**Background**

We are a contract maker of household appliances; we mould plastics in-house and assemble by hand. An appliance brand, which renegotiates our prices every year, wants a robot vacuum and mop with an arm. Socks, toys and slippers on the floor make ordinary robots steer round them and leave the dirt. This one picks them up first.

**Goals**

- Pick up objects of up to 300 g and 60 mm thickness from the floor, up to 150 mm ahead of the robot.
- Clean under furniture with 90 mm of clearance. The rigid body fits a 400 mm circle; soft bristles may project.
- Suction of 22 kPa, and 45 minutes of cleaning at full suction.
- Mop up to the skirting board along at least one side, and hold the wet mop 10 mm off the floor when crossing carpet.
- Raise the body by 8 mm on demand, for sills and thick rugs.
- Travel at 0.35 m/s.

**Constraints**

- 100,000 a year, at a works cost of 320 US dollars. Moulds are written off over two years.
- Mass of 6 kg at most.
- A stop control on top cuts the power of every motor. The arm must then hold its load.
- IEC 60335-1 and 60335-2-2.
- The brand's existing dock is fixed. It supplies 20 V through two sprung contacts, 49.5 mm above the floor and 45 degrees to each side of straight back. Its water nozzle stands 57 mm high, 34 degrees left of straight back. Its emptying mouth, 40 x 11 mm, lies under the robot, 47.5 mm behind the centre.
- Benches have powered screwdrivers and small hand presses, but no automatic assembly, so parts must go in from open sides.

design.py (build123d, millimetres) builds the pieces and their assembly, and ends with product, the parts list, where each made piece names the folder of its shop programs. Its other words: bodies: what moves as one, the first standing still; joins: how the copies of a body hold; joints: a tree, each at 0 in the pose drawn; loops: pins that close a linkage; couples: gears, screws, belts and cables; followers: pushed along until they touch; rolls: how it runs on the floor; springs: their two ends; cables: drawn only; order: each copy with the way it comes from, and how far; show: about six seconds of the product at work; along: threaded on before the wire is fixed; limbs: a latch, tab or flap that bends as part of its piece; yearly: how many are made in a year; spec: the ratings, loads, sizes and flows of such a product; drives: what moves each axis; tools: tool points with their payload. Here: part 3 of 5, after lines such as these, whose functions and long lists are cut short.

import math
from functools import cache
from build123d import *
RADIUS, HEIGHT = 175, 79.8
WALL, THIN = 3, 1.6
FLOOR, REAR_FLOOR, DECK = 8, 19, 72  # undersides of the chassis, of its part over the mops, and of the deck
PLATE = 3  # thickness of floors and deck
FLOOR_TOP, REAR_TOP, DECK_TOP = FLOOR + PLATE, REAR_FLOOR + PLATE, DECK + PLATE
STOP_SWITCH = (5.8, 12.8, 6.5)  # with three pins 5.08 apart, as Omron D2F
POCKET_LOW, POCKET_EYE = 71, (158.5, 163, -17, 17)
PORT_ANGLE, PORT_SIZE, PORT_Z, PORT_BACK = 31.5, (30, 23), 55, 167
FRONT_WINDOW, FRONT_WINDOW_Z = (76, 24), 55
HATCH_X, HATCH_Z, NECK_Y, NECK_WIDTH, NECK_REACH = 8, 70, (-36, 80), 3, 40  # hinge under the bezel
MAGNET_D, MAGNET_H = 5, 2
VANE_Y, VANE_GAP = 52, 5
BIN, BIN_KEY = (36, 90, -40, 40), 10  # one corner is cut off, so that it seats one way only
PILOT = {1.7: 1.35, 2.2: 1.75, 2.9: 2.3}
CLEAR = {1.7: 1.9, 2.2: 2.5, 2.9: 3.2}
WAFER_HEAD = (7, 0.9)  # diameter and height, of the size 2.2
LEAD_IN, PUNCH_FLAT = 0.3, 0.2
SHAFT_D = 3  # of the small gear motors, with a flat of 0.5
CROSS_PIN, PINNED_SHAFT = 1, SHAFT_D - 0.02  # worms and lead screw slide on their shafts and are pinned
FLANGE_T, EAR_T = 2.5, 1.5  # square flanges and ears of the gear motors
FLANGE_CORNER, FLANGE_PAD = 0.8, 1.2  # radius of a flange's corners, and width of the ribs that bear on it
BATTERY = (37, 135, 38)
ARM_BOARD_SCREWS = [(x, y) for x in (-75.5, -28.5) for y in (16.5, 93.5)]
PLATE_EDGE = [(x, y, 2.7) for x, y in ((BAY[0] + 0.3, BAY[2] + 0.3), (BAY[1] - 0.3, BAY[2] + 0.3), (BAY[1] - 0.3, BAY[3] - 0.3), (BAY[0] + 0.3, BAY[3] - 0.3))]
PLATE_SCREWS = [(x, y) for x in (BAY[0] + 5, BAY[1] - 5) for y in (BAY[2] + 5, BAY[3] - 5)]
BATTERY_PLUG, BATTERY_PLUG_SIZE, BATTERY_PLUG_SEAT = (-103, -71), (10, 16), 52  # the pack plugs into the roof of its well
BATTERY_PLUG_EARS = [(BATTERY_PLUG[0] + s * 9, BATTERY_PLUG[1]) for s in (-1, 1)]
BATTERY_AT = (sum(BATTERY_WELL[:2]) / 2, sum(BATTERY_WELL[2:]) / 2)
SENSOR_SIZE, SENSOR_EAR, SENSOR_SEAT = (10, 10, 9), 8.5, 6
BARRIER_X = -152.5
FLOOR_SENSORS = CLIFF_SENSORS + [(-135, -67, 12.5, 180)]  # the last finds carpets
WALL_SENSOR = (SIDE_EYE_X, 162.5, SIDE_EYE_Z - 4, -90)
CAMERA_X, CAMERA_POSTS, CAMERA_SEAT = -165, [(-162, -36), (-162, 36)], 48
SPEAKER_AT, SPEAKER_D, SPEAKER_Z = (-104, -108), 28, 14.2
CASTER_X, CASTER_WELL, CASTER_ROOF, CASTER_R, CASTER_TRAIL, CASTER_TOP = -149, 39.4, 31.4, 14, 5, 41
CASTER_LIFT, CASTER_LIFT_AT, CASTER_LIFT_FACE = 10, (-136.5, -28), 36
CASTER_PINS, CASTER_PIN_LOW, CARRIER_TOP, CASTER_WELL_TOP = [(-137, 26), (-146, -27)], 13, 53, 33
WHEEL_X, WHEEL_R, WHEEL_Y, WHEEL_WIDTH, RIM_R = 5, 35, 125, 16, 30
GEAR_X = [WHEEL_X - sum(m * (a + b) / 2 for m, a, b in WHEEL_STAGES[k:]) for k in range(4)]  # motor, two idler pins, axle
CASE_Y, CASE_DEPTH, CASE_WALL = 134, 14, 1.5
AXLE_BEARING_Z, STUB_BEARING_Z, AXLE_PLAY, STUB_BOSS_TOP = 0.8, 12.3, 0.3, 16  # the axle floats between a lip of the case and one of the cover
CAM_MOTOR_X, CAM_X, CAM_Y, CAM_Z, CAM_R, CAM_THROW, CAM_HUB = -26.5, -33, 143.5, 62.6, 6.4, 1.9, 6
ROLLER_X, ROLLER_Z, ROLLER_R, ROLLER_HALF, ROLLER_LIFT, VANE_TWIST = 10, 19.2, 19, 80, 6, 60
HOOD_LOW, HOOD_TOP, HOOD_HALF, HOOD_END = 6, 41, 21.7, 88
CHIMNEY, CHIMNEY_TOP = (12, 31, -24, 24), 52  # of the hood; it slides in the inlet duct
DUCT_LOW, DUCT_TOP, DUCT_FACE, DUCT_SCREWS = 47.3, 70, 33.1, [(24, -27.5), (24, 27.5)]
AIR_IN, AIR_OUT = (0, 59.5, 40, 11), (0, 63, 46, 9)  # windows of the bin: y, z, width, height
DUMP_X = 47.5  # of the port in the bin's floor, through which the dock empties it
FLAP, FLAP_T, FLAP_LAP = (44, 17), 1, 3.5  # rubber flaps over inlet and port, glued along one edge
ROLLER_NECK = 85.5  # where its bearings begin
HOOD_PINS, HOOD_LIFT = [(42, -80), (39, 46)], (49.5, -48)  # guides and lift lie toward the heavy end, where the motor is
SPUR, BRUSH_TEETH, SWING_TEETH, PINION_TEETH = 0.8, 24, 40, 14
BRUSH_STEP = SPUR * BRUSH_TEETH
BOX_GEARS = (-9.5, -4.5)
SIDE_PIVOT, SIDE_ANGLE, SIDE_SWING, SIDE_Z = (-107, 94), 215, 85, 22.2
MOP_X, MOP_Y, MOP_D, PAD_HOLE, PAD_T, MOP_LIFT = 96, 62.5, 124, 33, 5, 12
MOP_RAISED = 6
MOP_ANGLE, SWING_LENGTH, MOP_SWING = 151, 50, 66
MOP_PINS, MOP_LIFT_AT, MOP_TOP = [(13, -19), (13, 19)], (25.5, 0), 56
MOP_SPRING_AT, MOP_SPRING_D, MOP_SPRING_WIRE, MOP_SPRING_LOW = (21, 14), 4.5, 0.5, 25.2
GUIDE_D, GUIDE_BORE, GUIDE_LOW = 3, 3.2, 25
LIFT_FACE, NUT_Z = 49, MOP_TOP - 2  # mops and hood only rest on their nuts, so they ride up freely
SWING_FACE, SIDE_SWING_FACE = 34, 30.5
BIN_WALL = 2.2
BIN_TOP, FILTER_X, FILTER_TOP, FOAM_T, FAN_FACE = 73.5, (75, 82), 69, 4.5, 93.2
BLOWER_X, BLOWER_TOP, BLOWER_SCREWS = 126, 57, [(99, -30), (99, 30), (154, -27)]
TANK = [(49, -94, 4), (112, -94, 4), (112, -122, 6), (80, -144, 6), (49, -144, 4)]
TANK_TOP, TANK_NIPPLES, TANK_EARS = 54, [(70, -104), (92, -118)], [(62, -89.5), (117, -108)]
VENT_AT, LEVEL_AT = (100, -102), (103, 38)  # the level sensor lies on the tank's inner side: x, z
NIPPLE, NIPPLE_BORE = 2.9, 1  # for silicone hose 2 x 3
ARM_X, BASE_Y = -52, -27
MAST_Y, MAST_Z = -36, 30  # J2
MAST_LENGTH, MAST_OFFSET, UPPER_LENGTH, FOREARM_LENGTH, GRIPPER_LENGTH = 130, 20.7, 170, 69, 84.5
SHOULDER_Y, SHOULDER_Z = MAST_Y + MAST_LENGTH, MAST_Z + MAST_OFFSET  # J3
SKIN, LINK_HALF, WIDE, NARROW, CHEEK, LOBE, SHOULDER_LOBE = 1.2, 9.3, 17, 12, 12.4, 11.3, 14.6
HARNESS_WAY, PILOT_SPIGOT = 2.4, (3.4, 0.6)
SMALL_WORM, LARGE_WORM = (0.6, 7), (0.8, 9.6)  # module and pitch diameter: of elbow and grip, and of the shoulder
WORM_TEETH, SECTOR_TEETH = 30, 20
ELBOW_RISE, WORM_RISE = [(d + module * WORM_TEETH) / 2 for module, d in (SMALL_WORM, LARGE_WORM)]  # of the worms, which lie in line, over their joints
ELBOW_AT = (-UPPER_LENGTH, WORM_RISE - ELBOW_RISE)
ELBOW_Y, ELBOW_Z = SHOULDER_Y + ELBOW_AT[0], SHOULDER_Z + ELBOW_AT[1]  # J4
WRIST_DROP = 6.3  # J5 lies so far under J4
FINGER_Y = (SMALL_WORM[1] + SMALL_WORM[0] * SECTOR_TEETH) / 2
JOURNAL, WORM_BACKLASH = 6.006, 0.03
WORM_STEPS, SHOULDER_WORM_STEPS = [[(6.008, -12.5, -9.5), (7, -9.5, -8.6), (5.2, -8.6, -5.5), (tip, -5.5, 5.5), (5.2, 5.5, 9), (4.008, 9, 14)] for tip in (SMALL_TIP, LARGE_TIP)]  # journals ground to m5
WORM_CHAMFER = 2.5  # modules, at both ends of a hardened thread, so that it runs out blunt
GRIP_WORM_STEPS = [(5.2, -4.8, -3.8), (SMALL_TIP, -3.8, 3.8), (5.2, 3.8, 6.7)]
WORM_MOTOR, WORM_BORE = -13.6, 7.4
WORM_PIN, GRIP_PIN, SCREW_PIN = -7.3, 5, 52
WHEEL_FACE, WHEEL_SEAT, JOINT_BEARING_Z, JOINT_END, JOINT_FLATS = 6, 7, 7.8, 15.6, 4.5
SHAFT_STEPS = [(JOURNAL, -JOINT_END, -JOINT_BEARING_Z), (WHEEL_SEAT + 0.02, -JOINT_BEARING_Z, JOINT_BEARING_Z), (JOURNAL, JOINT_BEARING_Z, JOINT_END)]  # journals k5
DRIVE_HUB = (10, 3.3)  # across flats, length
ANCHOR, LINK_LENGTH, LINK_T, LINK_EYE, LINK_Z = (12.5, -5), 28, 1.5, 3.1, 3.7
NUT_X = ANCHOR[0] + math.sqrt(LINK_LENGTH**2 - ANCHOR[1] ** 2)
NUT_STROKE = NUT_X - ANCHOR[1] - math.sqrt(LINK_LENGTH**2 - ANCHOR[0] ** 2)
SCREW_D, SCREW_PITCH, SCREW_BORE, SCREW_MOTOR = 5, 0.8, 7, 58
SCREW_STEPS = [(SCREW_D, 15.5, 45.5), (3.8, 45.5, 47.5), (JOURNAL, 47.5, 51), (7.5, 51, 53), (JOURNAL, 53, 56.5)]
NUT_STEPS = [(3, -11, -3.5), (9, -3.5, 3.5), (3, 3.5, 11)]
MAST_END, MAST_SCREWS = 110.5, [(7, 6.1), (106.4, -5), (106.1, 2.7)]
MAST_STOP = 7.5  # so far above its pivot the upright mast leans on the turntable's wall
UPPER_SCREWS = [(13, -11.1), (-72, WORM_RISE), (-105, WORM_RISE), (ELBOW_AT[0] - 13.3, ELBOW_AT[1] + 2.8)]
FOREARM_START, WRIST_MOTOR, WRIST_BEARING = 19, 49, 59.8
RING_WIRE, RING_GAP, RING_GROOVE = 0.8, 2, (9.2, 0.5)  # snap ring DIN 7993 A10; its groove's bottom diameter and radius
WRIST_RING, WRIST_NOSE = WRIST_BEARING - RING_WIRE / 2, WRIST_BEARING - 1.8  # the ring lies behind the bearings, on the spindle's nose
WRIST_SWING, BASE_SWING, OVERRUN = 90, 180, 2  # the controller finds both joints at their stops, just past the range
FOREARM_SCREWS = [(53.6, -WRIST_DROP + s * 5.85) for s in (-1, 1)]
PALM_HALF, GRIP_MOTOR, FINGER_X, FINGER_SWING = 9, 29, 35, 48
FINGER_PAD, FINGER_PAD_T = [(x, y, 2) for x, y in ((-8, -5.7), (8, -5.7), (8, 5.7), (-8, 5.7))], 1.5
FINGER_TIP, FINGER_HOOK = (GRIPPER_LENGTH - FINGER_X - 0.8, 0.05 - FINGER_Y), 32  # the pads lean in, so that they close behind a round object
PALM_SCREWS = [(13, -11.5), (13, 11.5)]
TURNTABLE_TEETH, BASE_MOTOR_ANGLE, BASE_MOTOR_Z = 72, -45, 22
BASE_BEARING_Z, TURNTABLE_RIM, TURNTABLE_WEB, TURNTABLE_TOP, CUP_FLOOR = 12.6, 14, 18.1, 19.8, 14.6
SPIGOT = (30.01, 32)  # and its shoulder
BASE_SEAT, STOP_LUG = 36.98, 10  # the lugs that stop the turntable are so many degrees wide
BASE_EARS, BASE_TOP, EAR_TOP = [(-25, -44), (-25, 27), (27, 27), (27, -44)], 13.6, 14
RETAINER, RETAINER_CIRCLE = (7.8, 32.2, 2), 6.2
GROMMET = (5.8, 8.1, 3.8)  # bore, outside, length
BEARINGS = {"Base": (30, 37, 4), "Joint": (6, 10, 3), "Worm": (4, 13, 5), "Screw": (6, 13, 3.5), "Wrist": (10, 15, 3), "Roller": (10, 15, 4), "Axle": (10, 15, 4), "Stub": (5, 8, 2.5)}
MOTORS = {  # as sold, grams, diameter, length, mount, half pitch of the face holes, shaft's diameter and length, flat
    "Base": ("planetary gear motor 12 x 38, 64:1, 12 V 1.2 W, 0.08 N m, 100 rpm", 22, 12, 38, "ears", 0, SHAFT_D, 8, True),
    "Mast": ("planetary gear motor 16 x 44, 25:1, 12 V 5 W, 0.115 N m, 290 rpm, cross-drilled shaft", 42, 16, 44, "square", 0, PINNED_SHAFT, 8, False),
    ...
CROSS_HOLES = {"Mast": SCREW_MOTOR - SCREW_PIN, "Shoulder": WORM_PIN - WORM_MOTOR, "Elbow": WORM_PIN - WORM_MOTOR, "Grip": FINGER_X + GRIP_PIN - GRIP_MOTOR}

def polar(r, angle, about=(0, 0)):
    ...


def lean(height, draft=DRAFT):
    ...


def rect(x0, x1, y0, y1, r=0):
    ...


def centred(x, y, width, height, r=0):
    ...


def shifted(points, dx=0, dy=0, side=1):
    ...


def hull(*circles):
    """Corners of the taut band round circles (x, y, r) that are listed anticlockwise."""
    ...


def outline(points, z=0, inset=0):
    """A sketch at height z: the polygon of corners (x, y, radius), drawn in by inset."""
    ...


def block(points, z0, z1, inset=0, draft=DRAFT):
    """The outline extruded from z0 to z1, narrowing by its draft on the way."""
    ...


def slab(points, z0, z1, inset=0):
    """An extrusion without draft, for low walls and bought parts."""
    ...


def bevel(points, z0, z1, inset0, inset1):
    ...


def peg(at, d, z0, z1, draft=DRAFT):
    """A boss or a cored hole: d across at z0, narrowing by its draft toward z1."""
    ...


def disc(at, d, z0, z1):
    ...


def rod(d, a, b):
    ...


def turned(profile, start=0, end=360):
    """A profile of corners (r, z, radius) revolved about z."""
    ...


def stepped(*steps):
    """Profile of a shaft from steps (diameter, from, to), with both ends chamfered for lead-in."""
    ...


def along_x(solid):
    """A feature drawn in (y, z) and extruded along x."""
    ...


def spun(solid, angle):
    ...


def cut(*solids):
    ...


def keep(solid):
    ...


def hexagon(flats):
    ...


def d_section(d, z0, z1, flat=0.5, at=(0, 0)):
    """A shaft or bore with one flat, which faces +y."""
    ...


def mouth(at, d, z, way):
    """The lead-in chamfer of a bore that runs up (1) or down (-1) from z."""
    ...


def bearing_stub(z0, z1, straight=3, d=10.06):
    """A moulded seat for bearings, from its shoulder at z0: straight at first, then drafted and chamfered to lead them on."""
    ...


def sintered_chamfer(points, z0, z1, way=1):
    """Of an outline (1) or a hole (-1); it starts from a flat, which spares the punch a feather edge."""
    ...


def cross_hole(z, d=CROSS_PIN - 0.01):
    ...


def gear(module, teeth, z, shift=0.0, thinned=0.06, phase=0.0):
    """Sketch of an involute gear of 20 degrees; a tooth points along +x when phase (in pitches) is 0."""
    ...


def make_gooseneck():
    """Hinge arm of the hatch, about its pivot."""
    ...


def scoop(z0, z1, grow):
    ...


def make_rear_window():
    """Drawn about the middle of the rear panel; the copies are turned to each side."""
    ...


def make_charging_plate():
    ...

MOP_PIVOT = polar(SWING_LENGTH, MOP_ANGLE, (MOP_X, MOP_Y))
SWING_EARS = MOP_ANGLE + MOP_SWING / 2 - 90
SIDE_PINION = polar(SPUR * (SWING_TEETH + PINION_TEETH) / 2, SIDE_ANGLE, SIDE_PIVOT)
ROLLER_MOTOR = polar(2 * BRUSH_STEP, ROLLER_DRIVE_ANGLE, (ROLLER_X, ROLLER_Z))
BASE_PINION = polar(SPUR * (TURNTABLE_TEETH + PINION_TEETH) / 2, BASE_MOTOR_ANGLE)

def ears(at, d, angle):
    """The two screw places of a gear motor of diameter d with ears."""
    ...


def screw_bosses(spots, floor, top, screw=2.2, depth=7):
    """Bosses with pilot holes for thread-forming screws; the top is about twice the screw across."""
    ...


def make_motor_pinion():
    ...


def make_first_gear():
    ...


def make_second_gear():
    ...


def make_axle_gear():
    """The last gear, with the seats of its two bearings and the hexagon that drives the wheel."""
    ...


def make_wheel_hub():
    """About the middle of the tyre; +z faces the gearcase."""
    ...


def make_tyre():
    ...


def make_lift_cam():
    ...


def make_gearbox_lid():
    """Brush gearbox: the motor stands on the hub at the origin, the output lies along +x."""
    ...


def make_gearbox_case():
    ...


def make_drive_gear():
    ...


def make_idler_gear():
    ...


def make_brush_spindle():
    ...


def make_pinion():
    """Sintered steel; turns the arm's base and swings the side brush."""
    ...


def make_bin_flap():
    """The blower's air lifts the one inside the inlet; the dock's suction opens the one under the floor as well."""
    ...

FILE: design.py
def seal_outlines(window):
    width, height = window[2:]
    return centred(0, 0, width + 8, height + 8, 7), centred(0, 0, width, height, 3)


def foam_frame(window):
    edge, opening = seal_outlines(window)
    with BuildPart() as frame:
        extrude(outline(edge), FOAM_T)
        cut(slab(opening, 0, FOAM_T))
    return frame.part


def make_inlet_seal():
    return foam_frame(AIR_IN)


def make_outlet_seal():
    return foam_frame(AIR_OUT)


def inlet_mouth():
    return along_x(slab(centred(*AIR_IN, 3), CHIMNEY[1] - 1, DUCT_FACE + 1))


def make_inlet_duct(window=True):
    """Hangs under the deck and stays on the bin's inlet, while the hood's chimney slides in its skirt."""
    wall = DUCT_FACE - CHIMNEY[1]
    parts = [(rect(*CHIMNEY, 3), HATCH_Z - 7.2), (rect(HATCH_X + 9.6, *CHIMNEY[1:], 3), DUCT_TOP)]  # the step clears the hatch's motor
    with BuildPart() as duct:
        add([block(edge, DUCT_LOW, top, -wall) for edge, top in parts] + screw_bosses(DUCT_SCREWS, DUCT_LOW, DECK))
        cut(*[block(edge, DUCT_LOW, top - THIN, -0.1) for edge, top in parts], bevel(parts[0][0], DUCT_LOW, DUCT_LOW + 1.2, -1.1, 0.1))
        if window:
            cut(inlet_mouth())
    return duct.part


def duct_mouth():
    return along_x(slab(centred(AIR_OUT[0], AIR_OUT[1], AIR_OUT[2], AIR_OUT[3], 3), BIN[1], BIN[1] + 7))

def make_fan_duct(window=True):
    hood = rect(FAN_FACE, BLOWER_X + 16, -26.5, 26.5, 2)
    with BuildPart() as duct:
        add(block(hood, BLOWER_TOP, DECK - 0.3))
        add([slab(rect(x - 3, x + 3, *sorted((math.copysign(26, y), y + math.copysign(3, y)))), BLOWER_TOP, BLOWER_TOP + 1.4) for x, y in BLOWER_SCREWS[:2]])
        cut(block(hood, BLOWER_TOP, DECK - 0.3 - THIN, THIN), *[disc(at, CLEAR[1.7], BLOWER_TOP, DECK) for at in BLOWER_SCREWS[:2]])
        if window:
            cut(duct_mouth())
    return duct.part


def make_tank():
    with BuildPart() as tank:
        add(block(TANK, TANK_TOP, REAR_TOP))
        cut(block(TANK, TANK_TOP, REAR_TOP + BIN_WALL, BIN_WALL))
    return tank.part


def make_tank_lid():
    top = TANK_TOP + THIN
    with BuildPart() as lid:
        extrude(outline(TANK, TANK_TOP), THIN)
        add([slab(centred(*at, 13, 13, 3), TANK_TOP, top) for at in TANK_EARS] + [slab(TANK, TANK_TOP - 2, TANK_TOP, BIN_WALL + 0.1).cut(slab(TANK, 0, DECK, BIN_WALL + 1.3))])
        add([peg(at, NIPPLE, top, top + 4) for at in TANK_NIPPLES] + [peg(TANK_NIPPLES[0], 5.6, TANK_TOP, REAR_TOP + 4), peg(TANK_NIPPLES[1], NIPPLE, TANK_TOP, TANK_TOP - 4)])  # dip tube, and seat of the fill valve
        cut(*[disc(at, NIPPLE_BORE, TANK_TOP - 4, top + 4) for at in TANK_NIPPLES], disc(VENT_AT, 3, TANK_TOP, top), peg(TANK_NIPPLES[0], 3, REAR_TOP + 4, TANK_TOP), *[disc(at, CLEAR[1.7], TANK_TOP, top) for at in TANK_EARS])
    return lid.part


# ================================================================ Arm
# Each link is two shells that meet on z = 0. A shell is drawn from its joint, with x along the folded link and z along the joint's axis.
def base_motor_ears():
    return ears(BASE_PINION, 12, BASE_MOTOR_ANGLE + 90)


def plate_holes():
    """Tapped holes of the base plate: place and size."""
    return [(at, 3) for at in PLATE_SCREWS + [(ARM_X + x, BASE_Y + y) for x, y in BASE_EARS]] + [(at, 2) for at in ARM_BOARD_SCREWS]


def harness_way():
    """The keyhole in the base plate: the retainer turns in its eye, and the harness leaves through its slot."""
    r = RETAINER[1] / 2 + 0.5
    eye = [(*polar(r / math.cos(math.radians(30)), 120 + 60 * k), 2 if k in (0, 5) else r - 0.1) for k in range(6)]
    return shifted(eye + [(4, r, 1.5), (4, 38, 3), (-4, 38, 3), (-4, r, 1.5)], ARM_X, BASE_Y)


def make_base_plate():
    """Steel floor of the bay; it spreads the arm's moment over the chassis."""
    with BuildPart() as plate:
        extrude(outline(PLATE_EDGE, FLOOR), PLATE)
        cut(slab(harness_way(), FLOOR, FLOOR_TOP), *[disc(at, d, FLOOR, FLOOR_TOP) for at, d in plate_holes()])
    return plate.part


def stop_lug(angle, r0, r1, z0, z1):
    corners = [(*polar(r, angle + s * STOP_LUG / 2), 0.5) for r, s in ((r0, -1), (r1, -1), (r1, 1), (r0, 1))]
    return block(corners, z0, z1, draft=2)


@cache
def make_arm_base(machined=True):
    """Die casting about J1, in the robot's heights."""
    lip = BASE_BEARING_Z + 4
    corners = [(*BASE_EARS[0], 6), (*BASE_EARS[3], 7.5), (*BASE_EARS[2], 7.5), (*BASE_EARS[1], 6)]
    with BuildPart() as base:
        add(block(hull(*corners), FLOOR_TOP, BASE_TOP, draft=3))
        add([peg((0, 0), 43, BASE_TOP, lip + 1.1, 3)] + [peg(at, 5, BASE_TOP, BASE_MOTOR_Z, 2) for at in base_motor_ears()] + [peg(at, 8, BASE_TOP, EAR_TOP, 5) for at in BASE_EARS])
        add([stop_lug(angle, 20.5, 24.6, BASE_TOP, lip + 0.8) for angle in (180 + STOP_LUG + OVERRUN, 180 - BASE_SWING - STOP_LUG - OVERRUN)])
        cut(*[peg(at, 3.7, FLOOR_TOP, EAR_TOP, 3) for at in BASE_EARS], peg((0, 0), 34.8, lip, lip + 1.1, 5), block(rect(-7, 7, 23, 40, 2), BASE_TOP, FLOOR_TOP, draft=3))  # the harness dives through the notch
        cut(peg((0, 0), BASE_SEAT + 1, FLOOR_TOP, FLOOR_TOP + 1.2, 45))
        if machined:
            cut(disc((0, 0), BASE_SEAT, FLOOR_TOP, lip), *[disc(at, 2, BASE_MOTOR_Z, BASE_MOTOR_Z - 6) for at in base_motor_ears()])
        else:
            cut(peg((0, 0), BASE_SEAT - 0.6, FLOOR_TOP, lip, 3))
    return base.part


def make_bearing_spacer():
    with BuildPart() as ring:
        add(turned(rect(16.9, 18.4, FLOOR_TOP, BASE_BEARING_Z)))
    return ring.part


def retainer_screws():
    return [polar(RETAINER_CIRCLE, 90 + 120 * k) for k in range(3)]


@cache
def make_turntable(machined=True):
    """Die casting about J1: gear rim, hollow spigot, the ears for J2 and the push links, and the wall that the upright mast leans on."""
    web_under, rim_low, seat = TURNTABLE_WEB, TURNTABLE_RIM, BASE_BEARING_Z + 4
    pivot, anchor = (MAST_Y - BASE_Y, MAST_Z), (MAST_Y - BASE_Y + ANCHOR[0], MAST_Z + ANCHOR[1])
    wall = pivot[0] - LINK_HALF + lean(MAST_Z + MAST_STOP - TURNTABLE_TOP, 1)
    ear = [(wall - 1, TURNTABLE_TOP, 0), (anchor[0] + 5, TURNTABLE_TOP, 0), (anchor[0] + 3.5, anchor[1] + 3, 2), (pivot[0] + 2, MAST_Z + 4.8, 4), (pivot[0] - 4.2, MAST_Z + 4.8, 4),
           (pivot[0] - 4.8, MAST_Z - 0.5, 0), (wall - 1, MAST_Z - 1, 0)]
    tip = SPUR * (TURNTABLE_TEETH + 2)
    with BuildPart() as table:
        if machined:
            extrude(gear(SPUR, TURNTABLE_TEETH, rim_low, phase=0.5), TURNTABLE_TOP - rim_low, dir=(0, 0, 1))
        else:
            add(peg((0, 0), tip + 0.15, TURNTABLE_TOP, rim_low, 2))
        cut(peg((0, 0), 51, rim_low, web_under, 5))
        add([disc((0, 0), SPIGOT[1], seat, web_under), disc((0, 0), SPIGOT[0], BASE_BEARING_Z, seat)] if machined else [peg((0, 0), SPIGOT[1] + 1, web_under, seat - 0.4, 3), peg((0, 0), SPIGOT[0] + 1.2, seat, BASE_BEARING_Z, 3)])
        add([along_x(slab(ear, -15, 15)) & block(centred(s * 10.55, 0, 3.5, 60), TURNTABLE_TOP, 40, draft=1.6) for s in (-1, 1)])
        add([block(rect(-16, 16, wall - 3.4, wall, 1), TURNTABLE_TOP, MAST_Z + MAST_STOP + 0.8, draft=1), stop_lug(180, 22.4, 26, web_under, rim_low + 0.4)])
        cut(peg((0, 0), 17.2, TURNTABLE_TOP, CUP_FLOOR, 4), peg((0, 0), GROMMET[1] - 0.1, CUP_FLOOR, BASE_BEARING_Z, 5))
        cut(turned([(10.1, BASE_BEARING_Z, 0), (13, BASE_BEARING_Z, 0), (12.6, web_under - 0.4, 0.6), (10.5, web_under - 0.4, 0.6)]))
        cut(turned([(SPIGOT[0] / 2 - LEAD_IN, BASE_BEARING_Z, 0), (SPIGOT[0] / 2 + 1, BASE_BEARING_Z, 0), (SPIGOT[0] / 2 + 1, BASE_BEARING_Z + 1.3, 0)]))
        if machined:
            cut(rod(3.98, (-14, *pivot), (14, *pivot)), rod(2.98, (-14, *anchor), (14, *anchor)), *[disc(at, 2.2, BASE_BEARING_Z, CUP_FLOOR) for at in retainer_screws()])
    return table.part


def make_retainer():
    bore, outside, thickness = RETAINER
    with BuildPart() as ring:
        Cylinder(outside / 2, thickness, align=(Align.CENTER, Align.CENTER, Align.MIN))
        cut(disc((0, 0), bore, 0, thickness), *[disc(at, 2, 0, thickness) for at in retainer_screws()])
    return ring.part


def make_grommet():
    """Lines the harness's way through turntable and retainer, and is squeezed into both. It is slit, so that it goes on after the plugs have passed."""
    inner, outer, half = (size / 2 for size in GROMMET)
    with BuildPart() as grommet:
        add(turned([(inner, 0, 0), (inner + 0.04, -half, 0.4), (outer - 0.04, -half, 0.4), (outer, 0, 0), (outer - 0.04, half, 0), (inner + 0.04, half, 0.4)], 184, 536))
    return grommet.part


def link_shell(points, depth):
    """A hollow half link, open at z = 0. Gives the room that its ribs may fill."""
    add(block(points, 0, depth - 1).fuse(bevel(points, depth - 1, depth, lean(depth - 1), lean(depth - 1) + 0.8)))
    cut(block(points, 0, depth - SKIN, SKIN))
    return block(points, 0, depth - SKIN, SKIN / 2)


def rib(x0, x1, y0, y1, depth, to=0):
    return block(rect(x0, x1, y0, y1), depth - SKIN, to)


def seat_along(d, x0, x1, y=0):
    return rod(d, (x0, y, 0), (x1, y, 0))


def flange_pads(name, x0, x1, y, depth):
    """Two ribs that bear on a motor's square flange, next to its corners, and take its torque"""
    half = MOTORS[name][2] / 2
    return [rib(x0, x1, *sorted((y + s * (half - FLANGE_CORNER), y + s * (half - FLANGE_CORNER - FLANGE_PAD))), depth, half) for s in (-1, 1)]


def shell_screws(spots, depth, heads, room=None, ties=()):
    """Bosses with sunk heads in the cover, and with pilot holes in the frame. A tie (boss, x, y) joins one fully to the walls that far from it."""
    r = (2.75 if heads else 2.2) + lean(depth)
    add([peg(at, 2 * r, depth - SKIN, 0) for at in spots])
    for k, *reach in ties:
        spans = [sorted((middle, middle + far)) if far else (middle - r - 0.05, middle + r + 0.05) for middle, far in zip(spots[k], reach)]
        add(rib(*spans[0], *spans[1], depth) & room)
    across, high = PILOT_SPIGOT  # the frame's bosses enter the cover's, and line up the split seats
    if heads:
        cut(*[s for at in spots for s in (peg(at, 3.7, depth, 2), disc(at, CLEAR[1.7], 0, 2), peg(at, across + 0.04, 0, high + 0.1, 15))])
    else:
        add([peg(at, across, 0, -high, 15) for at in spots])
        cut(*[disc(at, PILOT[1.7], -high, 7) for at in spots])


def drive_socket(at):
    """The boss in a fork cheek that takes a drive hub."""
    add(disc(at, 14.6, CHEEK, WIDE - SKIN))
    cut(slab(shifted(hexagon(DRIVE_HUB[0] - 0.06), *at), CHEEK, CHEEK + DRIVE_HUB[1]), disc(at, 7, CHEEK, WIDE - SKIN))


def make_drive_hub():
    """Sintered steel; spreads the torque of a joint shaft's square over a fork cheek."""
    flats, length = DRIVE_HUB
    square = centred(0, 0, JOINT_FLATS - 0.02, JOINT_FLATS - 0.02, 0.3)
    with BuildPart() as hub:
        extrude(outline(hexagon(flats)), length - LEAD_IN)
        add(sintered_chamfer(hexagon(flats), length - LEAD_IN, length))
        cut(slab(square, 0, length), sintered_chamfer(square, LEAD_IN, 0, -1))
    return hub.part


def fork(points):
    """Takes the middle out of a link, so that only the cheek stays."""
    cut(block(points, 0, CHEEK))


def mast_shell(heads):
    shoulder, inner, tail = (MAST_LENGTH, MAST_OFFSET), LINK_HALF - SKIN, LINK_HALF - 0.6
    points = [(-tail, -tail, 8.5), (8, -LINK_HALF, 0), (120, -LINK_HALF, 16), (MAST_LENGTH + LOBE, 11, 14), (MAST_LENGTH + LOBE, MAST_OFFSET + LOBE, 11.2), (120.5, MAST_OFFSET + LOBE, 9),
              (113, LINK_HALF, 3), (MAST_STOP, LINK_HALF, 0), (-tail, tail - 0.3, 8.2)]
    way = inner - HARNESS_WAY  # the harness runs between the ribs and the top wall
    (_, near, collar), (_, far, end) = SCREW_STEPS[2], SCREW_STEPS[4]
    rail = NUT_X - NUT_STROKE - 2.8
    room = link_shell(points, WIDE)
    add([rib(MAST_END - SKIN, MAST_END, -inner - 0.5, way, WIDE)] + [rib(a, b, -inner - 0.5, way - 1.2, WIDE) for a, b in ((near - 1.5, near + 2), (end - 2, SCREW_MOTOR))])
    add([rib(x, x + 1.4, -inner - 0.5, way, WIDE) for x in (SCREW_MOTOR + FLANGE_T, SCREW_MOTOR + 36)])
    add([rib(rail, near - 1, s * 1.55, s * 3.75, WIDE, LINK_Z + LINK_T + 0.1) for s in (-1, 1)])  # rails for the nut's trunnions
    add([rib(x, x + 1.4, 3, inner + 0.5, WIDE, LINK_Z + LINK_T + 1) for x in (rail + 0.4, rail + 5)])  # these back the rail where the nut presses the mast on its stop
    shell_screws(MAST_SCREWS, WIDE, heads, room, [(1, 3.8, 0), (1, 0, -3.9), (1, 3.8, -3.9), (2, 3.8, 0)])
    cut(peg(MAST_SCREWS[1], 3, WIDE, 8.4))
    fork(rect(MAST_END - 0.2, 150, -20, 50))
    fork([(-15, 15, 0), (-15, -15, 0), (28, -15, 0), (28, -4.5, 0), (1, -4.5, 0), (1, 15, 0)])
    cut(seat_along(11, near - 2, SCREW_MOTOR + 1), seat_along(BEARINGS["Screw"][1], near, end), seat_along(16, SCREW_MOTOR, SCREW_MOTOR + 45))
    drive_socket(shoulder)
    add(peg((0, 0), 8, WIDE - SKIN, 12.4))
    cut(disc((0, 0), 4.05, 12, WIDE - SKIN))


def upper_shell(heads):
    top, under, end, big = WORM_RISE + LINK_HALF, WORM_RISE - LINK_HALF, 16.5, SHOULDER_LOBE
    shoulder = [(-big, under, 3), (-big, -big, 14), (end, -big, 3.5), (end, top, 4)]
    elbow = [(-end, ELBOW_RISE + LINK_HALF, 4), (-end, -1, 8), (-6.5, -LOBE, 9), (LOBE, -LOBE, 11), (LOBE, ELBOW_RISE - LINK_HALF, 3)]
    way = under + SKIN + HARNESS_WAY  # the harness runs between the ribs and the lower wall
    room = link_shell(shoulder + shifted(elbow, *ELBOW_AT), NARROW)
    shell_screws(UPPER_SCREWS, NARROW, heads, room, [(0, 3.5, 0), (0, 0, -3.5), (0, 3.5, -3.5), (3, 0, 4.6)])
    elbow_motor = ELBOW_AT[0] - WORM_MOTOR
    add(flange_pads("Elbow", elbow_motor - 0.5, elbow_motor + FLANGE_T + 0.5, WORM_RISE, NARROW))
    (_, rear, collar), (_, tip, nose) = WORM_STEPS[0], WORM_STEPS[-1]
    for at, sign, motor, length in (((0, 0), 1, 16, 48), (ELBOW_AT, -1, 12, 40)):
        span = lambda a, b: sorted((at[0] + sign * a, at[0] + sign * b))
        walls = ((nose - 2.6, end - 0.8), (WORM_MOTOR, -10.5), (WORM_MOTOR - FLANGE_T - 1.4, WORM_MOTOR - FLANGE_T), (WORM_MOTOR - length + 6, WORM_MOTOR - length + 7.4))
        add([rib(*span(a, b), way, top, NARROW) & room for a, b in walls])
        add(disc(at, 12.6, JOINT_BEARING_Z, NARROW - SKIN))
        seats = ((BEARINGS["Worm"][1], tip, nose), (10, tip, nose + 0.8), (10, rear, collar), (8.6, -14, -12), (motor, WORM_MOTOR - length, WORM_MOTOR - 0.05))
        cut(*[seat_along(d, *span(a, b), WORM_RISE) for d, a, b in seats], disc(at, 10, JOINT_BEARING_Z, NARROW - SKIN), disc(at, 8.6, JOINT_BEARING_Z, NARROW))
        if sign > 0 or not heads:
            cut(turned(rect(6.9, 9.9, NARROW - SKIN, NARROW), 190 if sign > 0 else 275, 270 if sign > 0 else 355).translate((*at, 0)))  # slot for the harness


def forearm_shell(heads):
    low, top, end = -WRIST_DROP - PALM_HALF, PALM_HALF - WRIST_DROP, FOREARM_LENGTH - 0.5
    lip, lug = WRIST_BEARING + 2 * BEARINGS["Wrist"][2], math.degrees(math.asin(1.2 / 7))
    room = link_shell([(-LOBE, LOBE, 11.2), (-LOBE, low, 11.2), (end, low, 1.4), (end, top, 1.4), (15.5, top, 6), (8.5, LOBE, 9)], WIDE)
    walls = ((FOREARM_START, FOREARM_START + 1.4), (26, 27.4), (WRIST_MOTOR - FLANGE_T - 1.4, WRIST_MOTOR - FLANGE_T))
    add(rib(WRIST_MOTOR, WRIST_MOTOR + 1.4, low + 0.7, 1.8 - WRIST_DROP, WIDE))
    add([rib(a, b, low + 0.7, top - SKIN - HARNESS_WAY, WIDE) for a, b in walls] + [rib(a, b, low + 1, top - 1, WIDE) for a, b in ((WRIST_BEARING - 1.2, WRIST_BEARING + 2), (lip - 1.8, end - 1))])
    add(flange_pads("Wrist", WRIST_MOTOR - FLANGE_T - 0.5, WRIST_MOTOR + 0.5, -WRIST_DROP, WIDE))
    shell_screws(FOREARM_SCREWS, WIDE, heads, room, [(0, -3.8, 0)])
    fork(rect(-20, FOREARM_START + 0.2, -20, 20))
    cut(*[seat_along(d, a, b, -WRIST_DROP) for d, a, b in ((10, 21, WRIST_MOTOR), (4, WRIST_MOTOR - 1, WRIST_MOTOR + 2), (15, WRIST_BEARING, lip), (13, WRIST_BEARING - 2, end + 1))])
    stop = lean(7, WRIST_SWING - 90 + OVERRUN + lug)  # the spindle's lug runs in this recess
    cut(seat_along(15.6, lip + 1.1, end + 1, -WRIST_DROP) & slab(rect(lip, end + 1, -20, stop - WRIST_DROP), 0, WIDE))
    drive_socket((0, 0))


def palm_shell(heads):
    """Drawn from the wrist's seam; z is square to the plane of the fingers."""
    pivots = [(FINGER_X, s * FINGER_Y) for s in (-1, 1)]
    link_shell([(0, -WIDE, 3), (43, -WIDE, 7), (50.5, -6, 2), (50.5, 6, 2), (43, WIDE, 7), (0, WIDE, 3)], PALM_HALF)
    walls = ((3.6, 4.9, 9), (8, 9.3, 6.4), (GRIP_MOTOR - FLANGE_T - 1.3, GRIP_MOTOR - FLANGE_T, 6.4), (GRIP_MOTOR, GRIP_MOTOR + 1.1, 5), (41.8, 43, 4.6))  # the worm's thrust bears on the last two
    add([rib(a, b, -half, half, PALM_HALF) for a, b, half in walls] + [peg(at, 6.2, PALM_HALF - SKIN, 1.6) for at in pivots])
    add([rib(a, b, s * y, s * (y + 1.2), PALM_HALF) for a, b, y in ((0.7, 4.5, 6.55), (42, 49.8, 4.05)) for s in (-1, 1)])
    add(flange_pads("Grip", GRIP_MOTOR - FLANGE_T - 0.5, GRIP_MOTOR + 0.5, 0, PALM_HALF))
    shell_screws(PALM_SCREWS, PALM_HALF, heads)
    cut(*[slab([(27.5, s * 20, 0), (27.5, s * 7, 0), (31, s * 2.6, 0), (41.6, s * 2.6, 0), (42.2, s * 5.4, 0), (55, s * 5.4, 0), (55, s * 20, 0)], 0, 1.7) for s in (-1, 1)])
    cut(block(rect(-1, 2, -1.35, 1.35), 0, PALM_HALF - SKIN - 0.1), seat_along(11.6, -1, 2), seat_along(10, 5.2, GRIP_MOTOR), seat_along(10, 3, 6), seat_along(4, GRIP_MOTOR - 1, GRIP_MOTOR + 1.5), seat_along(6, 48, 52), slab(rect(41, 44, 2.6, 3.95), 0, 2.2), *[disc(at, 2.97, 1, 7.2) for at in pivots])


def half_link(shell, heads):
    with BuildPart() as half:
        shell(heads)
        if heads:
            mirror(about=Plane.XY, mode=Mode.REPLACE)
    return half.part


def make_mast_frame():
    return half_link(mast_shell, False)


def make_mast_cover():
    return half_link(mast_shell, True)


def make_upper_arm_frame():
    return half_link(upper_shell, False)


def make_upper_arm_cover():
    return half_link(upper_shell, True)


def make_forearm_frame():
    return half_link(forearm_shell, False)


def make_forearm_cover():
    return half_link(forearm_shell, True)


def make_palm_frame():
    return half_link(palm_shell, False)


def make_palm_cover():
    return half_link(palm_shell, True)


def worm_groove(size, z0, z1):
    """The right-hand groove of a worm; it crosses +x at z = 0."""
    module, d = size
    lead, slope, root, outside = math.pi * module, math.tan(math.radians(20)), d / 2 - 1.25 * module, d / 2 + module + 0.2
    half = lambda r: lead / 4 + (r - d / 2) * slope
    section = Face(Wire.make_polygon([(r, 0, s * half(r)) for r, s in ((root, -1), (outside, -1), (outside, 1), (root, 1))]))
    turn = Solid.sweep(section, Wire([Edge.make_helix(lead, lead, d / 2)]), is_frenet=True)
    return [turn.translate((0, 0, k * lead)) for k in range(math.floor(z0 / lead) - 1, math.ceil(z1 / lead) + 1)]


def worm(size, steps, bore, pin, chamfer=0):
    tip, z0, z1 = max(steps)
    ends = [(tip / 2 - chamfer, z0, 0), (tip / 2, z0 + chamfer, 0), (tip / 2, z1 - chamfer, 0), (tip / 2 - chamfer, z1, 0)]
    with BuildPart() as thread:
        add(spun(turned([(0, z0, 0), *ends, (0, z1, 0)]) if chamfer else disc((0, 0), tip, z0, z1), 45))
        for turn in worm_groove(size, z0, z1):
            cut(turn)
    with BuildPart() as piece:
        add(turned(stepped(*[(min(d, 5) if d == tip else d, a, b) for d, a, b in steps])))
        add(thread.part)
        cut(disc((0, 0), SHAFT_D, steps[0][1], steps[0][1] + bore), cross_hole(pin))
    return piece.part


def make_worm():
    """The elbow's."""
    return worm(SMALL_WORM, WORM_STEPS, WORM_BORE, WORM_PIN, WORM_CHAMFER * SMALL_WORM[0])


def make_shoulder_worm():
    return worm(LARGE_WORM, SHOULDER_WORM_STEPS, WORM_BORE, WORM_PIN, WORM_CHAMFER * LARGE_WORM[0])


def make_grip_worm():
    return worm(SMALL_WORM, GRIP_WORM_STEPS, GRIP_WORM_STEPS[-1][2] - GRIP_WORM_STEPS[0][1], GRIP_PIN)


def helical_teeth(size, teeth, face, phase=0):
    """A wheel for a worm, about z = 0; its teeth lean by the worm's lead angle."""
    module, d = size
    twist = math.degrees(2 * face / (d * teeth))
    sketch = gear(module, teeth, -face / 2, thinned=WORM_BACKLASH, phase=phase - twist / 2 * teeth / 360)
    return Solid.extrude_linear_with_rotation(sketch, (0, 0, 0), (0, 0, face), twist)


def worm_wheel(size):
    with BuildPart() as wheel:
        add(helical_teeth(size, WORM_TEETH, WHEEL_FACE))
        cut(disc((0, 0), WHEEL_SEAT, -WHEEL_FACE, WHEEL_FACE))
    return wheel.part


def make_worm_wheel():
    """The elbow's."""
    return worm_wheel(SMALL_WORM)


def make_shoulder_worm_wheel():
    return worm_wheel(LARGE_WORM)


def make_joint_shaft():
    """The wheel's seat is knurled, and both ends are square."""
    with BuildPart() as shaft:
        add(turned(stepped(*SHAFT_STEPS)))
        cut(*[spun(slab(centred(0, JOINT_FLATS / 2 + 1, 8, 2), e * (CHEEK - 0.1), e * 17), 90 * k) for k in range(4) for e in (-1, 1)])
    return shaft.part


def make_lead_screw():
    with BuildPart() as screw:
        add(turned(stepped(*SCREW_STEPS)))
        cut(disc((0, 0), SHAFT_D, SCREW_STEPS[-1][2], SCREW_STEPS[-1][2] - SCREW_BORE), cross_hole(SCREW_PIN))
        cut(peg((0, 0), 1.73, SCREW_STEPS[0][1], SCREW_STEPS[0][1] + 1.45, 30))  # centre hole
    return screw.part


def make_trunnion_nut():
    with BuildPart() as nut:
        add(turned(stepped(*NUT_STEPS)))
        cut(seat_along(SCREW_D, -6, 6))
    return nut.part


def push_link_outline():
    eye, waist = 3.6, 2.2
    end = [(7, waist, 2), (4, eye, 2), (-eye, eye, 3.5), (-eye, -eye, 3.5), (4, -eye, 2), (7, -waist, 2)]
    return end + [(LINK_LENGTH - x, -y, r) for x, y, r in end]


def make_push_link():
    with BuildPart() as link:
        extrude(outline(push_link_outline()), LINK_T)
        cut(*[disc((x, 0), LINK_EYE, 0, LINK_T) for x in (0, LINK_LENGTH)])
    return link.part


def wrist_harness_groove():
    return block(rect(3, 8, -1.2, 1.2), WRIST_NOSE - 1, FOREARM_LENGTH + 4.4)


def make_wrist_spindle(ring_groove=True):
    """From the forearm's joint along z; the harness runs in its groove, under the bearings. These carry the gripper, between the collar and a snap ring: the motor's shaft only slides in."""
    start, collar, flange = WRIST_MOTOR + 1.6, WRIST_BEARING + 2 * BEARINGS["Wrist"][2], FOREARM_LENGTH + 1.4
    with BuildPart() as spindle:
        add([peg((0, 0), 6, WRIST_NOSE, start), *bearing_stub(collar, WRIST_NOSE), peg((0, 0), 11.4, flange, collar), slab(centred(0, 0, 13, 13, 1), flange, flange + 2.1)])
        add(block(rect(-7.5, -5, -1.2, 1.2), flange + 2.1, collar + 1.3))  # stop lug
        cut(d_section(SHAFT_D + 0.04, start, WRIST_MOTOR + 8.3), mouth((0, 0), SHAFT_D, start, 1), peg((0, 0), 4, flange + 2.1, WRIST_BEARING), wrist_harness_groove())
        if ring_groove:
            bottom, radius = RING_GROOVE
            with Locations((0, 0, WRIST_RING)):
                Torus(bottom / 2 + radius, radius, mode=Mode.SUBTRACT)
    return spindle.part


def finger(phase):
    """Metal injection moulding, about its pin: the toothed sector faces -y and the finger runs along +x."""
    pad = lambda back, out: (*polar(out, 90 - FINGER_HOOK, polar(back, 180 - FINGER_HOOK, FINGER_TIP)), 0)
    seat, length = FINGER_PAD_T, 2 * FINGER_PAD[1][0]
    blade = [(0, 3.6, 0), (3, -3, 0), (9, -1.2, 6), (19, 2.8, 18), (31, 1.6, 10), pad(length, seat + 0.5), pad(1, seat + 0.5), pad(1, seat + 1.9), (35, 4.6, 14), (18, 6.6, 24)]
    with BuildPart() as piece:
        add(helical_teeth(SMALL_WORM, SECTOR_TEETH, 3, phase))
        keep(turned(rect(0, 8, -2, 2), 189 + 18 * phase, 315 + 18 * phase))
        add([disc((0, 0), 10, -1.5, 1.5), slab(blade, -1.5, 1.5)])
        add([block([pad(length, seat), pad(0, seat), pad(0.6, seat + 1.4), pad(length, seat + 1.4)], 0, s * 6) for s in (-1, 1)])
        cut(disc((0, 0), 3.1, -2, 2))
    return piece.part


def make_left_finger():
    return finger(0)


def make_right_finger():
    """Its teeth stand half a pitch further on, as the worm's other side does."""
    return finger(0.5)


def make_finger_pad():
    with BuildPart() as pad:
        extrude(outline(FINGER_PAD), FINGER_PAD_T)
    return pad.part


# ================================================================ Bought parts, to their catalogue sizes
def make_gear_motor(d, length, mount, holes, shaft):
    """Face on z = 0, shaft toward +z. mount: a square flange, two ears along x, or two tapped holes in the face."""
    with BuildPart() as motor:
        add([disc((0, 0), d, 0, -0.45 * length), disc((0, 0), d - 0.4, 0, 4 - length), disc((0, 0), d - 2, 0, -length)])  # gearhead, can, encoder
        if mount == "square":
            add(slab(centred(0, 0, d, d, FLANGE_CORNER), -FLANGE_T, 0))
        elif mount == "ears":
            add(slab(hull(*[(*at, 2.6) for at in ears((0, 0), d, 0)]), -EAR_T, 0).cut(*[disc(at, 2.1, -EAR_T, 0) for at in ears((0, 0), d, 0)]))
        else:
            cut(*[disc((s * holes, 0), 2, -4, 0) for s in (-1, 1)])
        cut(disc((0, 0), shaft + 0.08, -4, 0))
    return motor.part


def make_motor_shaft(length, d, flat, pin):
    with BuildPart() as shaft:
        add([disc((0, 0), d, -3.9, 0.5), d_section(d, 0.5, length) if flat else disc((0, 0), d, 0.5, length)])
        keep(turned(stepped((d + 0.02, -4.5, length))))
        if pin:
            cut(cross_hole(pin, CROSS_PIN + 0.01))
    return shaft.part


@cache
def make_drive(name):
    """Case and shaft of one of the motors."""
    _, _, d, length, mount, holes, shaft_d, shaft_length, flat = MOTORS[name]
    return make_gear_motor(d, length, mount, holes, shaft_d), make_motor_shaft(shaft_length, shaft_d, flat, CROSS_HOLES.get(name))


def make_ring(bore, outside, width):
    with BuildPart() as ring:
        Cylinder(outside / 2, width, align=(Align.CENTER, Align.CENTER, Align.MIN))
        Cylinder(bore / 2, 2 * width, mode=Mode.SUBTRACT)
    return ring.part


def make_bearing(bore, outside, width):
    """Inner ring, and outer ring with its shields."""
    race = bore + 0.32 * (outside - bore)
    return make_ring(bore, race, width), make_ring(race + 0.1, outside, width)


def make_snap_ring():
    """Round wire, as it lies in its groove; the gap faces +x, over the harness."""
    shaft = BEARINGS["Wrist"][0]
    gap = math.degrees(2 * math.asin(RING_GAP / shaft))
    with BuildPart() as ring:
        Torus(shaft / 2, RING_WIRE / 2, major_angle=360 - gap, rotation=(0, 0, gap / 2), align=None)
    return ring.part


@cache
def make_screw(d, length, tapping=True):
    head, high, point = (1.9 * d, 0.83 * d, 0.8 * d) if tapping else (min(2 * d, 5.6), 0.8 * d, 0.12 * d)
    with BuildPart() as screw:
        add(turned([(0, -length, 0), (d * (0.1 if tapping else 0.38), -length, 0), (d / 2, point - length, 0), (d / 2, 0, 0), (head / 2, 0, 0), (head / 2, 0.55 * high, 0), (0.33 * head, high, 0), (0, high, 0)]))
        cut(*[slab(centred(0, 0, *size), 0.45 * high, high) for size in ((d, 0.22 * d), (0.22 * d, d))])
    return screw.part


@cache
def make_wafer_screw(length, d=2.2):
    """Thread-forming, with a wide flat head."""
    across, high = WAFER_HEAD
    with BuildPart() as screw:
        add(turned([(0, -length, 0), (0.35 * d, -length, 0), (d / 2, 0.5 - length, 0), (d / 2, 0, 0), (across / 2, 0, 0), (across / 2, high, 0.4), (0, high, 0)]))
        cut(*[slab(centred(0, 0, *size), high - 0.7, high) for size in ((d, 0.22 * d), (0.22 * d, d))])
    return screw.part


def make_pin(d, length):
    with BuildPart() as pin:
        Cylinder(d / 2, length, align=(Align.CENTER, Align.CENTER, Align.MIN))
        chamfer(pin.edges().filter_by(GeomType.CIRCLE), d / 10)
    return pin.part


def make_insert():
    with BuildPart() as insert:
        add(disc((0, 0), 4, -4, 0).cut(disc((0, 0), 3, -4, 0)))
    return insert.part


def make_fill_valve():
    with BuildPart() as valve:
        add(disc((0, 0), 4.6, -9, 0) & along_x(slab([(-3, 0, 0), (-3, -4.5, 0), (-0.6, -9, 0), (0.6, -9, 0), (3, -4.5, 0), (3, 0, 0)], -3, 3)))
        cut(disc((0, 0), NIPPLE - 0.1, -5.5, 0), slab(centred(0, 0, 3.4, 0.4), -9, -4.5))
    return valve.part


def make_sensor(slots=False):
    """Infrared module that looks along -z, with an ear toward +y; a light barrier has slots."""
    with BuildPart() as sensor:
        add([slab(centred(0, 0, *SENSOR_SIZE[:2], 1), 0, SENSOR_SIZE[2]), slab(rect(-3, 3, 4, SENSOR_EAR + 2.6, 1), SENSOR_SEAT, SENSOR_SEAT + 1.5)])
        cut(disc((0, SENSOR_EAR), CLEAR[2.2], 0, 10), *[slab(centred(s * 4, 0, 6, VANE_GAP), 0, 10) for s in (-1, 1) if slots])
    return sensor.part


def make_depth_camera():
    with BuildPart() as camera:
        add([slab(rect(CAMERA_X, CAMERA_X + 14, -30, 30, 2), FRONT_WINDOW_Z - 9, FRONT_WINDOW_Z + 9), slab(hull(*[(*at, 2.6) for at in CAMERA_POSTS]), CAMERA_SEAT, CAMERA_SEAT + EAR_T)])
        cut(*[rod(d, (CAMERA_X, y, FRONT_WINDOW_Z), (CAMERA_X + 1, y, FRONT_WINDOW_Z)) for y, d in ((-21, 7), (-9, 10), (6, 10), (20, 7))], *[disc(at, CLEAR[1.7], 0, DECK) for at in CAMERA_POSTS])
    return camera.part


def make_upward_sensor():
    """Its dark glass lies in the rear slope of the pocket."""
    with BuildPart() as sensor:
        add(block(rect(*POCKET_EYE), POCKET_LOW - 2, HEIGHT, 0.05))
        cut(scoop(POCKET_LOW, HEIGHT, 0))
        add(slab(rect(POCKET_EYE[0] - 5, POCKET_EYE[1] + 1, -18, 18, 1), POCKET_LOW - 6, POCKET_LOW - 1.4))
    return sensor.part

def make_module(x, y, z):
    with BuildPart() as module:
        Box(x, y, z, align=(Align.CENTER, Align.CENTER, Align.MIN))
    return module.part


def make_grip_camera():
    with BuildPart() as camera:
        add([slab(rect(43.1, 49.2, -4, 4), -4, 4), seat_along(5.8, 49, 50.3)])
    return camera.part


def make_battery():
    with BuildPart() as pack:
        Box(*BATTERY, align=(Align.CENTER, Align.CENTER, Align.MIN))
        fillet(pack.edges().filter_by(Axis.Y), 8)
        cut(slab(centred(BATTERY_PLUG[0] - BATTERY_AT[0], BATTERY_PLUG[1] - BATTERY_AT[1], *BATTERY_PLUG_SIZE, 2), BATTERY[2] - 6, BATTERY[2], 1.4))  # its socket
    return pack.part


def make_battery_plug():
    """The tapered shroud round its blades guides the pack."""
    face, top = centred(*BATTERY_PLUG, *BATTERY_PLUG_SIZE, 2), FLOOR + BATTERY[2]
    with BuildPart() as plug:
        add([slab(face, top, BATTERY_PLUG_SEAT + 3.6), slab(hull(*[(*at, 2.6) for at in BATTERY_PLUG_EARS]), BATTERY_PLUG_SEAT, BATTERY_PLUG_SEAT + 2)])
        add([slab(face, top - 3, top, 1.5), bevel(face, top - 5.5, top - 3, 3, 1.5)])
        cut(*[disc(at, CLEAR[2.2], 0, DECK) for at in BATTERY_PLUG_EARS])
    return plug.part


def make_blower():
    """Volute with the inlet in its top plate and the outlet toward +y."""
    low, plate = REAR_TOP + 2, BLOWER_TOP - 2
    with BuildPart() as blower:
        add([disc((BLOWER_X, 0), 62, low, plate), slab(rect(BLOWER_X + 8, BLOWER_X + 31, 0, 40), low + 8, plate), slab(rect(FAN_FACE, BLOWER_X + 32, -33, 33, 3), plate, BLOWER_TOP)])
        cut(disc((BLOWER_X, 0), 58, low + 10, plate - 1), slab(rect(BLOWER_X + 10, BLOWER_X + 29, 0, 41), low + 10, plate - 1), disc((BLOWER_X, 0), 26, low + 10, BLOWER_TOP), *[disc(at, CLEAR[1.7], plate, DECK) for at in BLOWER_SCREWS])
        add([disc((BLOWER_X, 0), 50, low + 10, low + 14)] + [spun(slab(rect(9, 25, 4, 5), low + 14, plate - 6), 40 * k).translate((BLOWER_X, 0, 0)) for k in range(9)])
    return blower.part


def make_pump():
    """Diaphragm pump, from the underside of its ears; one inlet and two outlets on top."""
    with BuildPart() as pump:
        add([disc((0, 0), 15, -22, 0), disc((0, 0), 16, 0, 9), slab(hull(*[(*at, 2.6) for at in ears((0, 0), 16, 0)]), 0, EAR_T)] + [disc(polar(4.5, 120 * k), NIPPLE, 9, 13) for k in range(3)])
        cut(*[disc(at, CLEAR[1.7], 0, EAR_T) for at in ears((0, 0), 16, 0)])
    return pump.part


def make_filter():
    """Pleated paper in a frame that fills the bin's section."""
    with BuildPart() as pack:
        add(block(rect(*BIN, 5), BIN_TOP, REAR_TOP + BIN_WALL, BIN_WALL + 0.05) & slab(rect(*FILTER_X, -50, 50), 0, FILTER_TOP))
        cut(*[slab([(FILTER_X[0] - 0.5, y - 1.6, 0), (FILTER_X[1] - 1, y, 0), (FILTER_X[0] - 0.5, y + 1.6, 0)], REAR_TOP + 5, FILTER_TOP - 3) for y in range(-30, 31, 4)])
    return pack.part


def make_speaker():
    with BuildPart() as speaker:
        add(turned([(0, 1.6, 0), (12, 0, 0), (SPEAKER_D / 2, 0, 0), (SPEAKER_D / 2, 1.4, 0), (11, 2.6, 0), (6.75, 2.6, 0), (6.75, 5, 0), (0, 5, 0)]))
    return speaker.part


def make_stop_switch():
    """Upright, with the plunger's bore on the z axis."""
    with BuildPart() as case:
        add(slab(centred(0, 1.5, *STOP_SWITCH[:2]), 0, STOP_SWITCH[2]).cut(disc((0, 0), 1.7, 4.3, 7)))
    return case.part


# ================================================================ Places
X, Y, Z, DOWN = Vector(1, 0, 0), Vector(0, 1, 0), Vector(0, 0, 1), Vector(0, 0, -1)
SIDES = (-1, 1)  # left, right
OVER = Rot(0, 180, 0)  # upside down; a shaft's flat stays toward +y


def at(spot, z=0, turn=0):
    return Pos(*spot, z) * Rot(0, 0, turn)


def facing(origin, way, x_dir):
    return Plane(origin, x_dir=x_dir, z_dir=way).location


def lengthwise(x, y=0, way=1):
    """On an axis that runs along a link."""
    return facing((x, y, 0), X * way, -Y)


WHEEL_CASES = [facing((0, s * CASE_Y, 0), -Y, X) for s in SIDES]
WHEEL_FACES = [[facing((x, s * CASE_Y, WHEEL_R), Y * s, X) for s in SIDES] for x in GEAR_X]  # of the motors, the two idlers and the axles
HUBS = [axle * Pos(0, 0, WHEEL_Y - CASE_Y) * Rot(0, 0, -90 * s - 90) for axle, s in zip(WHEEL_FACES[3], SIDES)]
AXLE_BEARINGS, STUB_BEARINGS = [[axle * Pos(0, 0, z) for axle in WHEEL_FACES[3]] for z in (AXLE_BEARING_Z, STUB_BEARING_Z)]
CAMS = [facing((CAM_X, s * CAM_Y, CAM_Z), -X, -Y) for s in SIDES]
CAM_MOTORS = [cam * Pos(0, 0, CAM_X - CAM_MOTOR_X) for cam in CAMS]
CASTER_AXLE = facing((CASTER_X + CASTER_TRAIL, 0, CASTER_R), Y, X)
SIDE_BOX = at(SIDE_PIVOT, SIDE_Z, SIDE_ANGLE)
ROLLER_BOX = facing((ROLLER_MOTOR[0], -HOOD_END, ROLLER_MOTOR[1]), Y, (ROLLER_X - ROLLER_MOTOR[0], 0, ROLLER_Z - ROLLER_MOTOR[1]))
BOXES = [SIDE_BOX, ROLLER_BOX]
BOX_AXES = [[box * Pos(k * BRUSH_STEP, 0, sum(BOX_GEARS) / 2) for box in BOXES] for k in range(3)]  # of the motors, the idlers and the spindles
BRUSH_MOTORS = [box * Pos(0, 0, 2) * OVER for box in BOXES]
ROLLER_HALVES = [ROLLER_BOX * Pos(2 * BRUSH_STEP, 0, HOOD_END) * turn for turn in (OVER, Rot(0, 0, 0))]
SIDE_BRUSH = at(polar(2 * BRUSH_STEP, SIDE_ANGLE, SIDE_PIVOT), 0, SIDE_ANGLE)
MOPS = [at((MOP_X, s * MOP_Y), 0, s * MOP_ANGLE) for s in SIDES]
CARRIAGES = [mop * Pos(0, 0, MOP_RAISED) for mop in MOPS]
LIFTS = [mop * at(MOP_LIFT_AT, LIFT_FACE, 90) for mop in MOPS] + [at(HOOD_LIFT, LIFT_FACE), at(CASTER_LIFT_AT, CASTER_LIFT_FACE, 90)]
LIFT_NUTS = [mop * at(MOP_LIFT_AT, NUT_Z) for mop in CARRIAGES] + [at(HOOD_LIFT, NUT_Z, 90)]
GUIDES = [mop * at(spot, GUIDE_LOW) for mop in MOPS for spot in MOP_PINS] + [at(spot, CASTER_PIN_LOW) for spot in CASTER_PINS]
MOP_SPRINGS = [mop * at(MOP_SPRING_AT, MOP_SPRING_LOW) for mop in MOPS]
FLAP_OFF = (FLAP[1] - AIR_IN[3]) / 2 - FLAP_LAP  # of a flap's middle from its window's, toward its free edge
FLAPS = [facing((BIN[0] + BIN_WALL + lean(BIN_TOP - AIR_IN[1]), *AIR_IN[:2]), X + Z * lean(1), Y) * Pos(0, -FLAP_OFF), facing((DUMP_X, 0, REAR_TOP), DOWN, Y) * Pos(0, -FLAP_OFF)]
ROLLER_BEARINGS = [half * Pos(0, 0, ROLLER_NECK) for half in ROLLER_HALVES]
SWINGS = [at(MOP_PIVOT, SWING_FACE, SWING_EARS), at(SIDE_PINION, SIDE_SWING_FACE, SIDE_ANGLE + 90)]
SWING_SHAFTS = [at(MOP_PIVOT, SWING_FACE, MOP_ANGLE) * OVER, at(SIDE_PINION, SIDE_SWING_FACE, SIDE_ANGLE) * OVER]
PORT = Rot(0, 0, -PORT_ANGLE)
BARRIERS = [at((BARRIER_X, s * VANE_Y), DECK - 2 * SENSOR_SEAT - EAR_T, 90 - 90 * s) for s in SIDES]
SENSORS = [at((x, y), z, turn) for x, y, z, turn in FLOOR_SENSORS + [WALL_SENSOR]]
HATCH_MOTOR = facing((HATCH_X, NECK_Y[0] + 5.4, HATCH_Z), -Y, X)

BASE = Pos(ARM_X, BASE_Y, 0)
BASE_MOTOR = BASE * at(BASE_PINION, BASE_MOTOR_Z, BASE_MOTOR_ANGLE)
MAST, UPPER, FOREARM = [facing((ARM_X, y, z), X, Y) for y, z in ((MAST_Y, MAST_Z), (SHOULDER_Y, SHOULDER_Z), (ELBOW_Y, ELBOW_Z))]
PALM = facing((ARM_X, ELBOW_Y + FOREARM_LENGTH, ELBOW_Z - WRIST_DROP), Z, Y)
JOINTS = [UPPER, FOREARM]
WORMS = [UPPER * lengthwise(0, WORM_RISE), FOREARM * lengthwise(0, ELBOW_RISE, -1)]
WRIST = FOREARM * facing((0, -WRIST_DROP, 0), X, Y)
GRIP = PALM * facing((FINGER_X, 0, 0), X, Y)
FINGERS = [PALM * Pos(FINGER_X, FINGER_Y, 0), PALM * Pos(FINGER_X, -FINGER_Y, 0) * Rot(180, 0, 0)]
LINK_ANGLE = math.degrees(math.asin(-ANCHOR[1] / LINK_LENGTH))
JOINT_BEARINGS = [j * Pos(0, 0, z) for j in JOINTS for z in (-JOINT_BEARING_Z - 3, JOINT_BEARING_Z)] + [w * Pos(0, 0, WORM_STEPS[0][1]) for w in WORMS]
SCREW_BEARINGS = [MAST * lengthwise(SCREW_STEPS[k][1]) for k in (2, 4)]
WRIST_BEARINGS = [WRIST * Pos(0, 0, WRIST_BEARING + k * BEARINGS["Wrist"][2]) for k in (1, 0)]
DRIVE_HUBS = [j * turn * Pos(0, 0, CHEEK) for j in JOINTS for turn in (Rot(0, 0, 0), OVER)]  # in the frame and in the cover
PAD_SEAT = at(FINGER_TIP, 0, -FINGER_HOOK) * facing((-FINGER_PAD[1][0], FINGER_PAD_T, 0), -Y, X)
SHELL_SCREWS = [(MAST, MAST_SCREWS), (UPPER, UPPER_SCREWS), (FOREARM, FOREARM_SCREWS), (PALM, PALM_SCREWS)]

if __name__ == "__main__":
    magnet, flap, sensor, receiver = make_pin(MAGNET_D, MAGNET_H), make_bin_flap(), make_sensor(), make_module(8, 16, 5)
    gooseneck, plate, rear_window, barrier = make_gooseneck(), make_charging_plate(), make_rear_window(), make_sensor(slots=True)
    motor_pinion, first_gear, second_gear, axle_gear = make_motor_pinion(), make_first_gear(), make_second_gear(), make_axle_gear()
    hub, tyre, cam, pinion = make_wheel_hub(), make_tyre(), make_lift_cam(), make_pinion()
    box_lid, box_case, drive_gear, idler_gear, spindle = make_gearbox_lid(), make_gearbox_case(), make_drive_gear(), make_idler_gear(), make_brush_spindle()
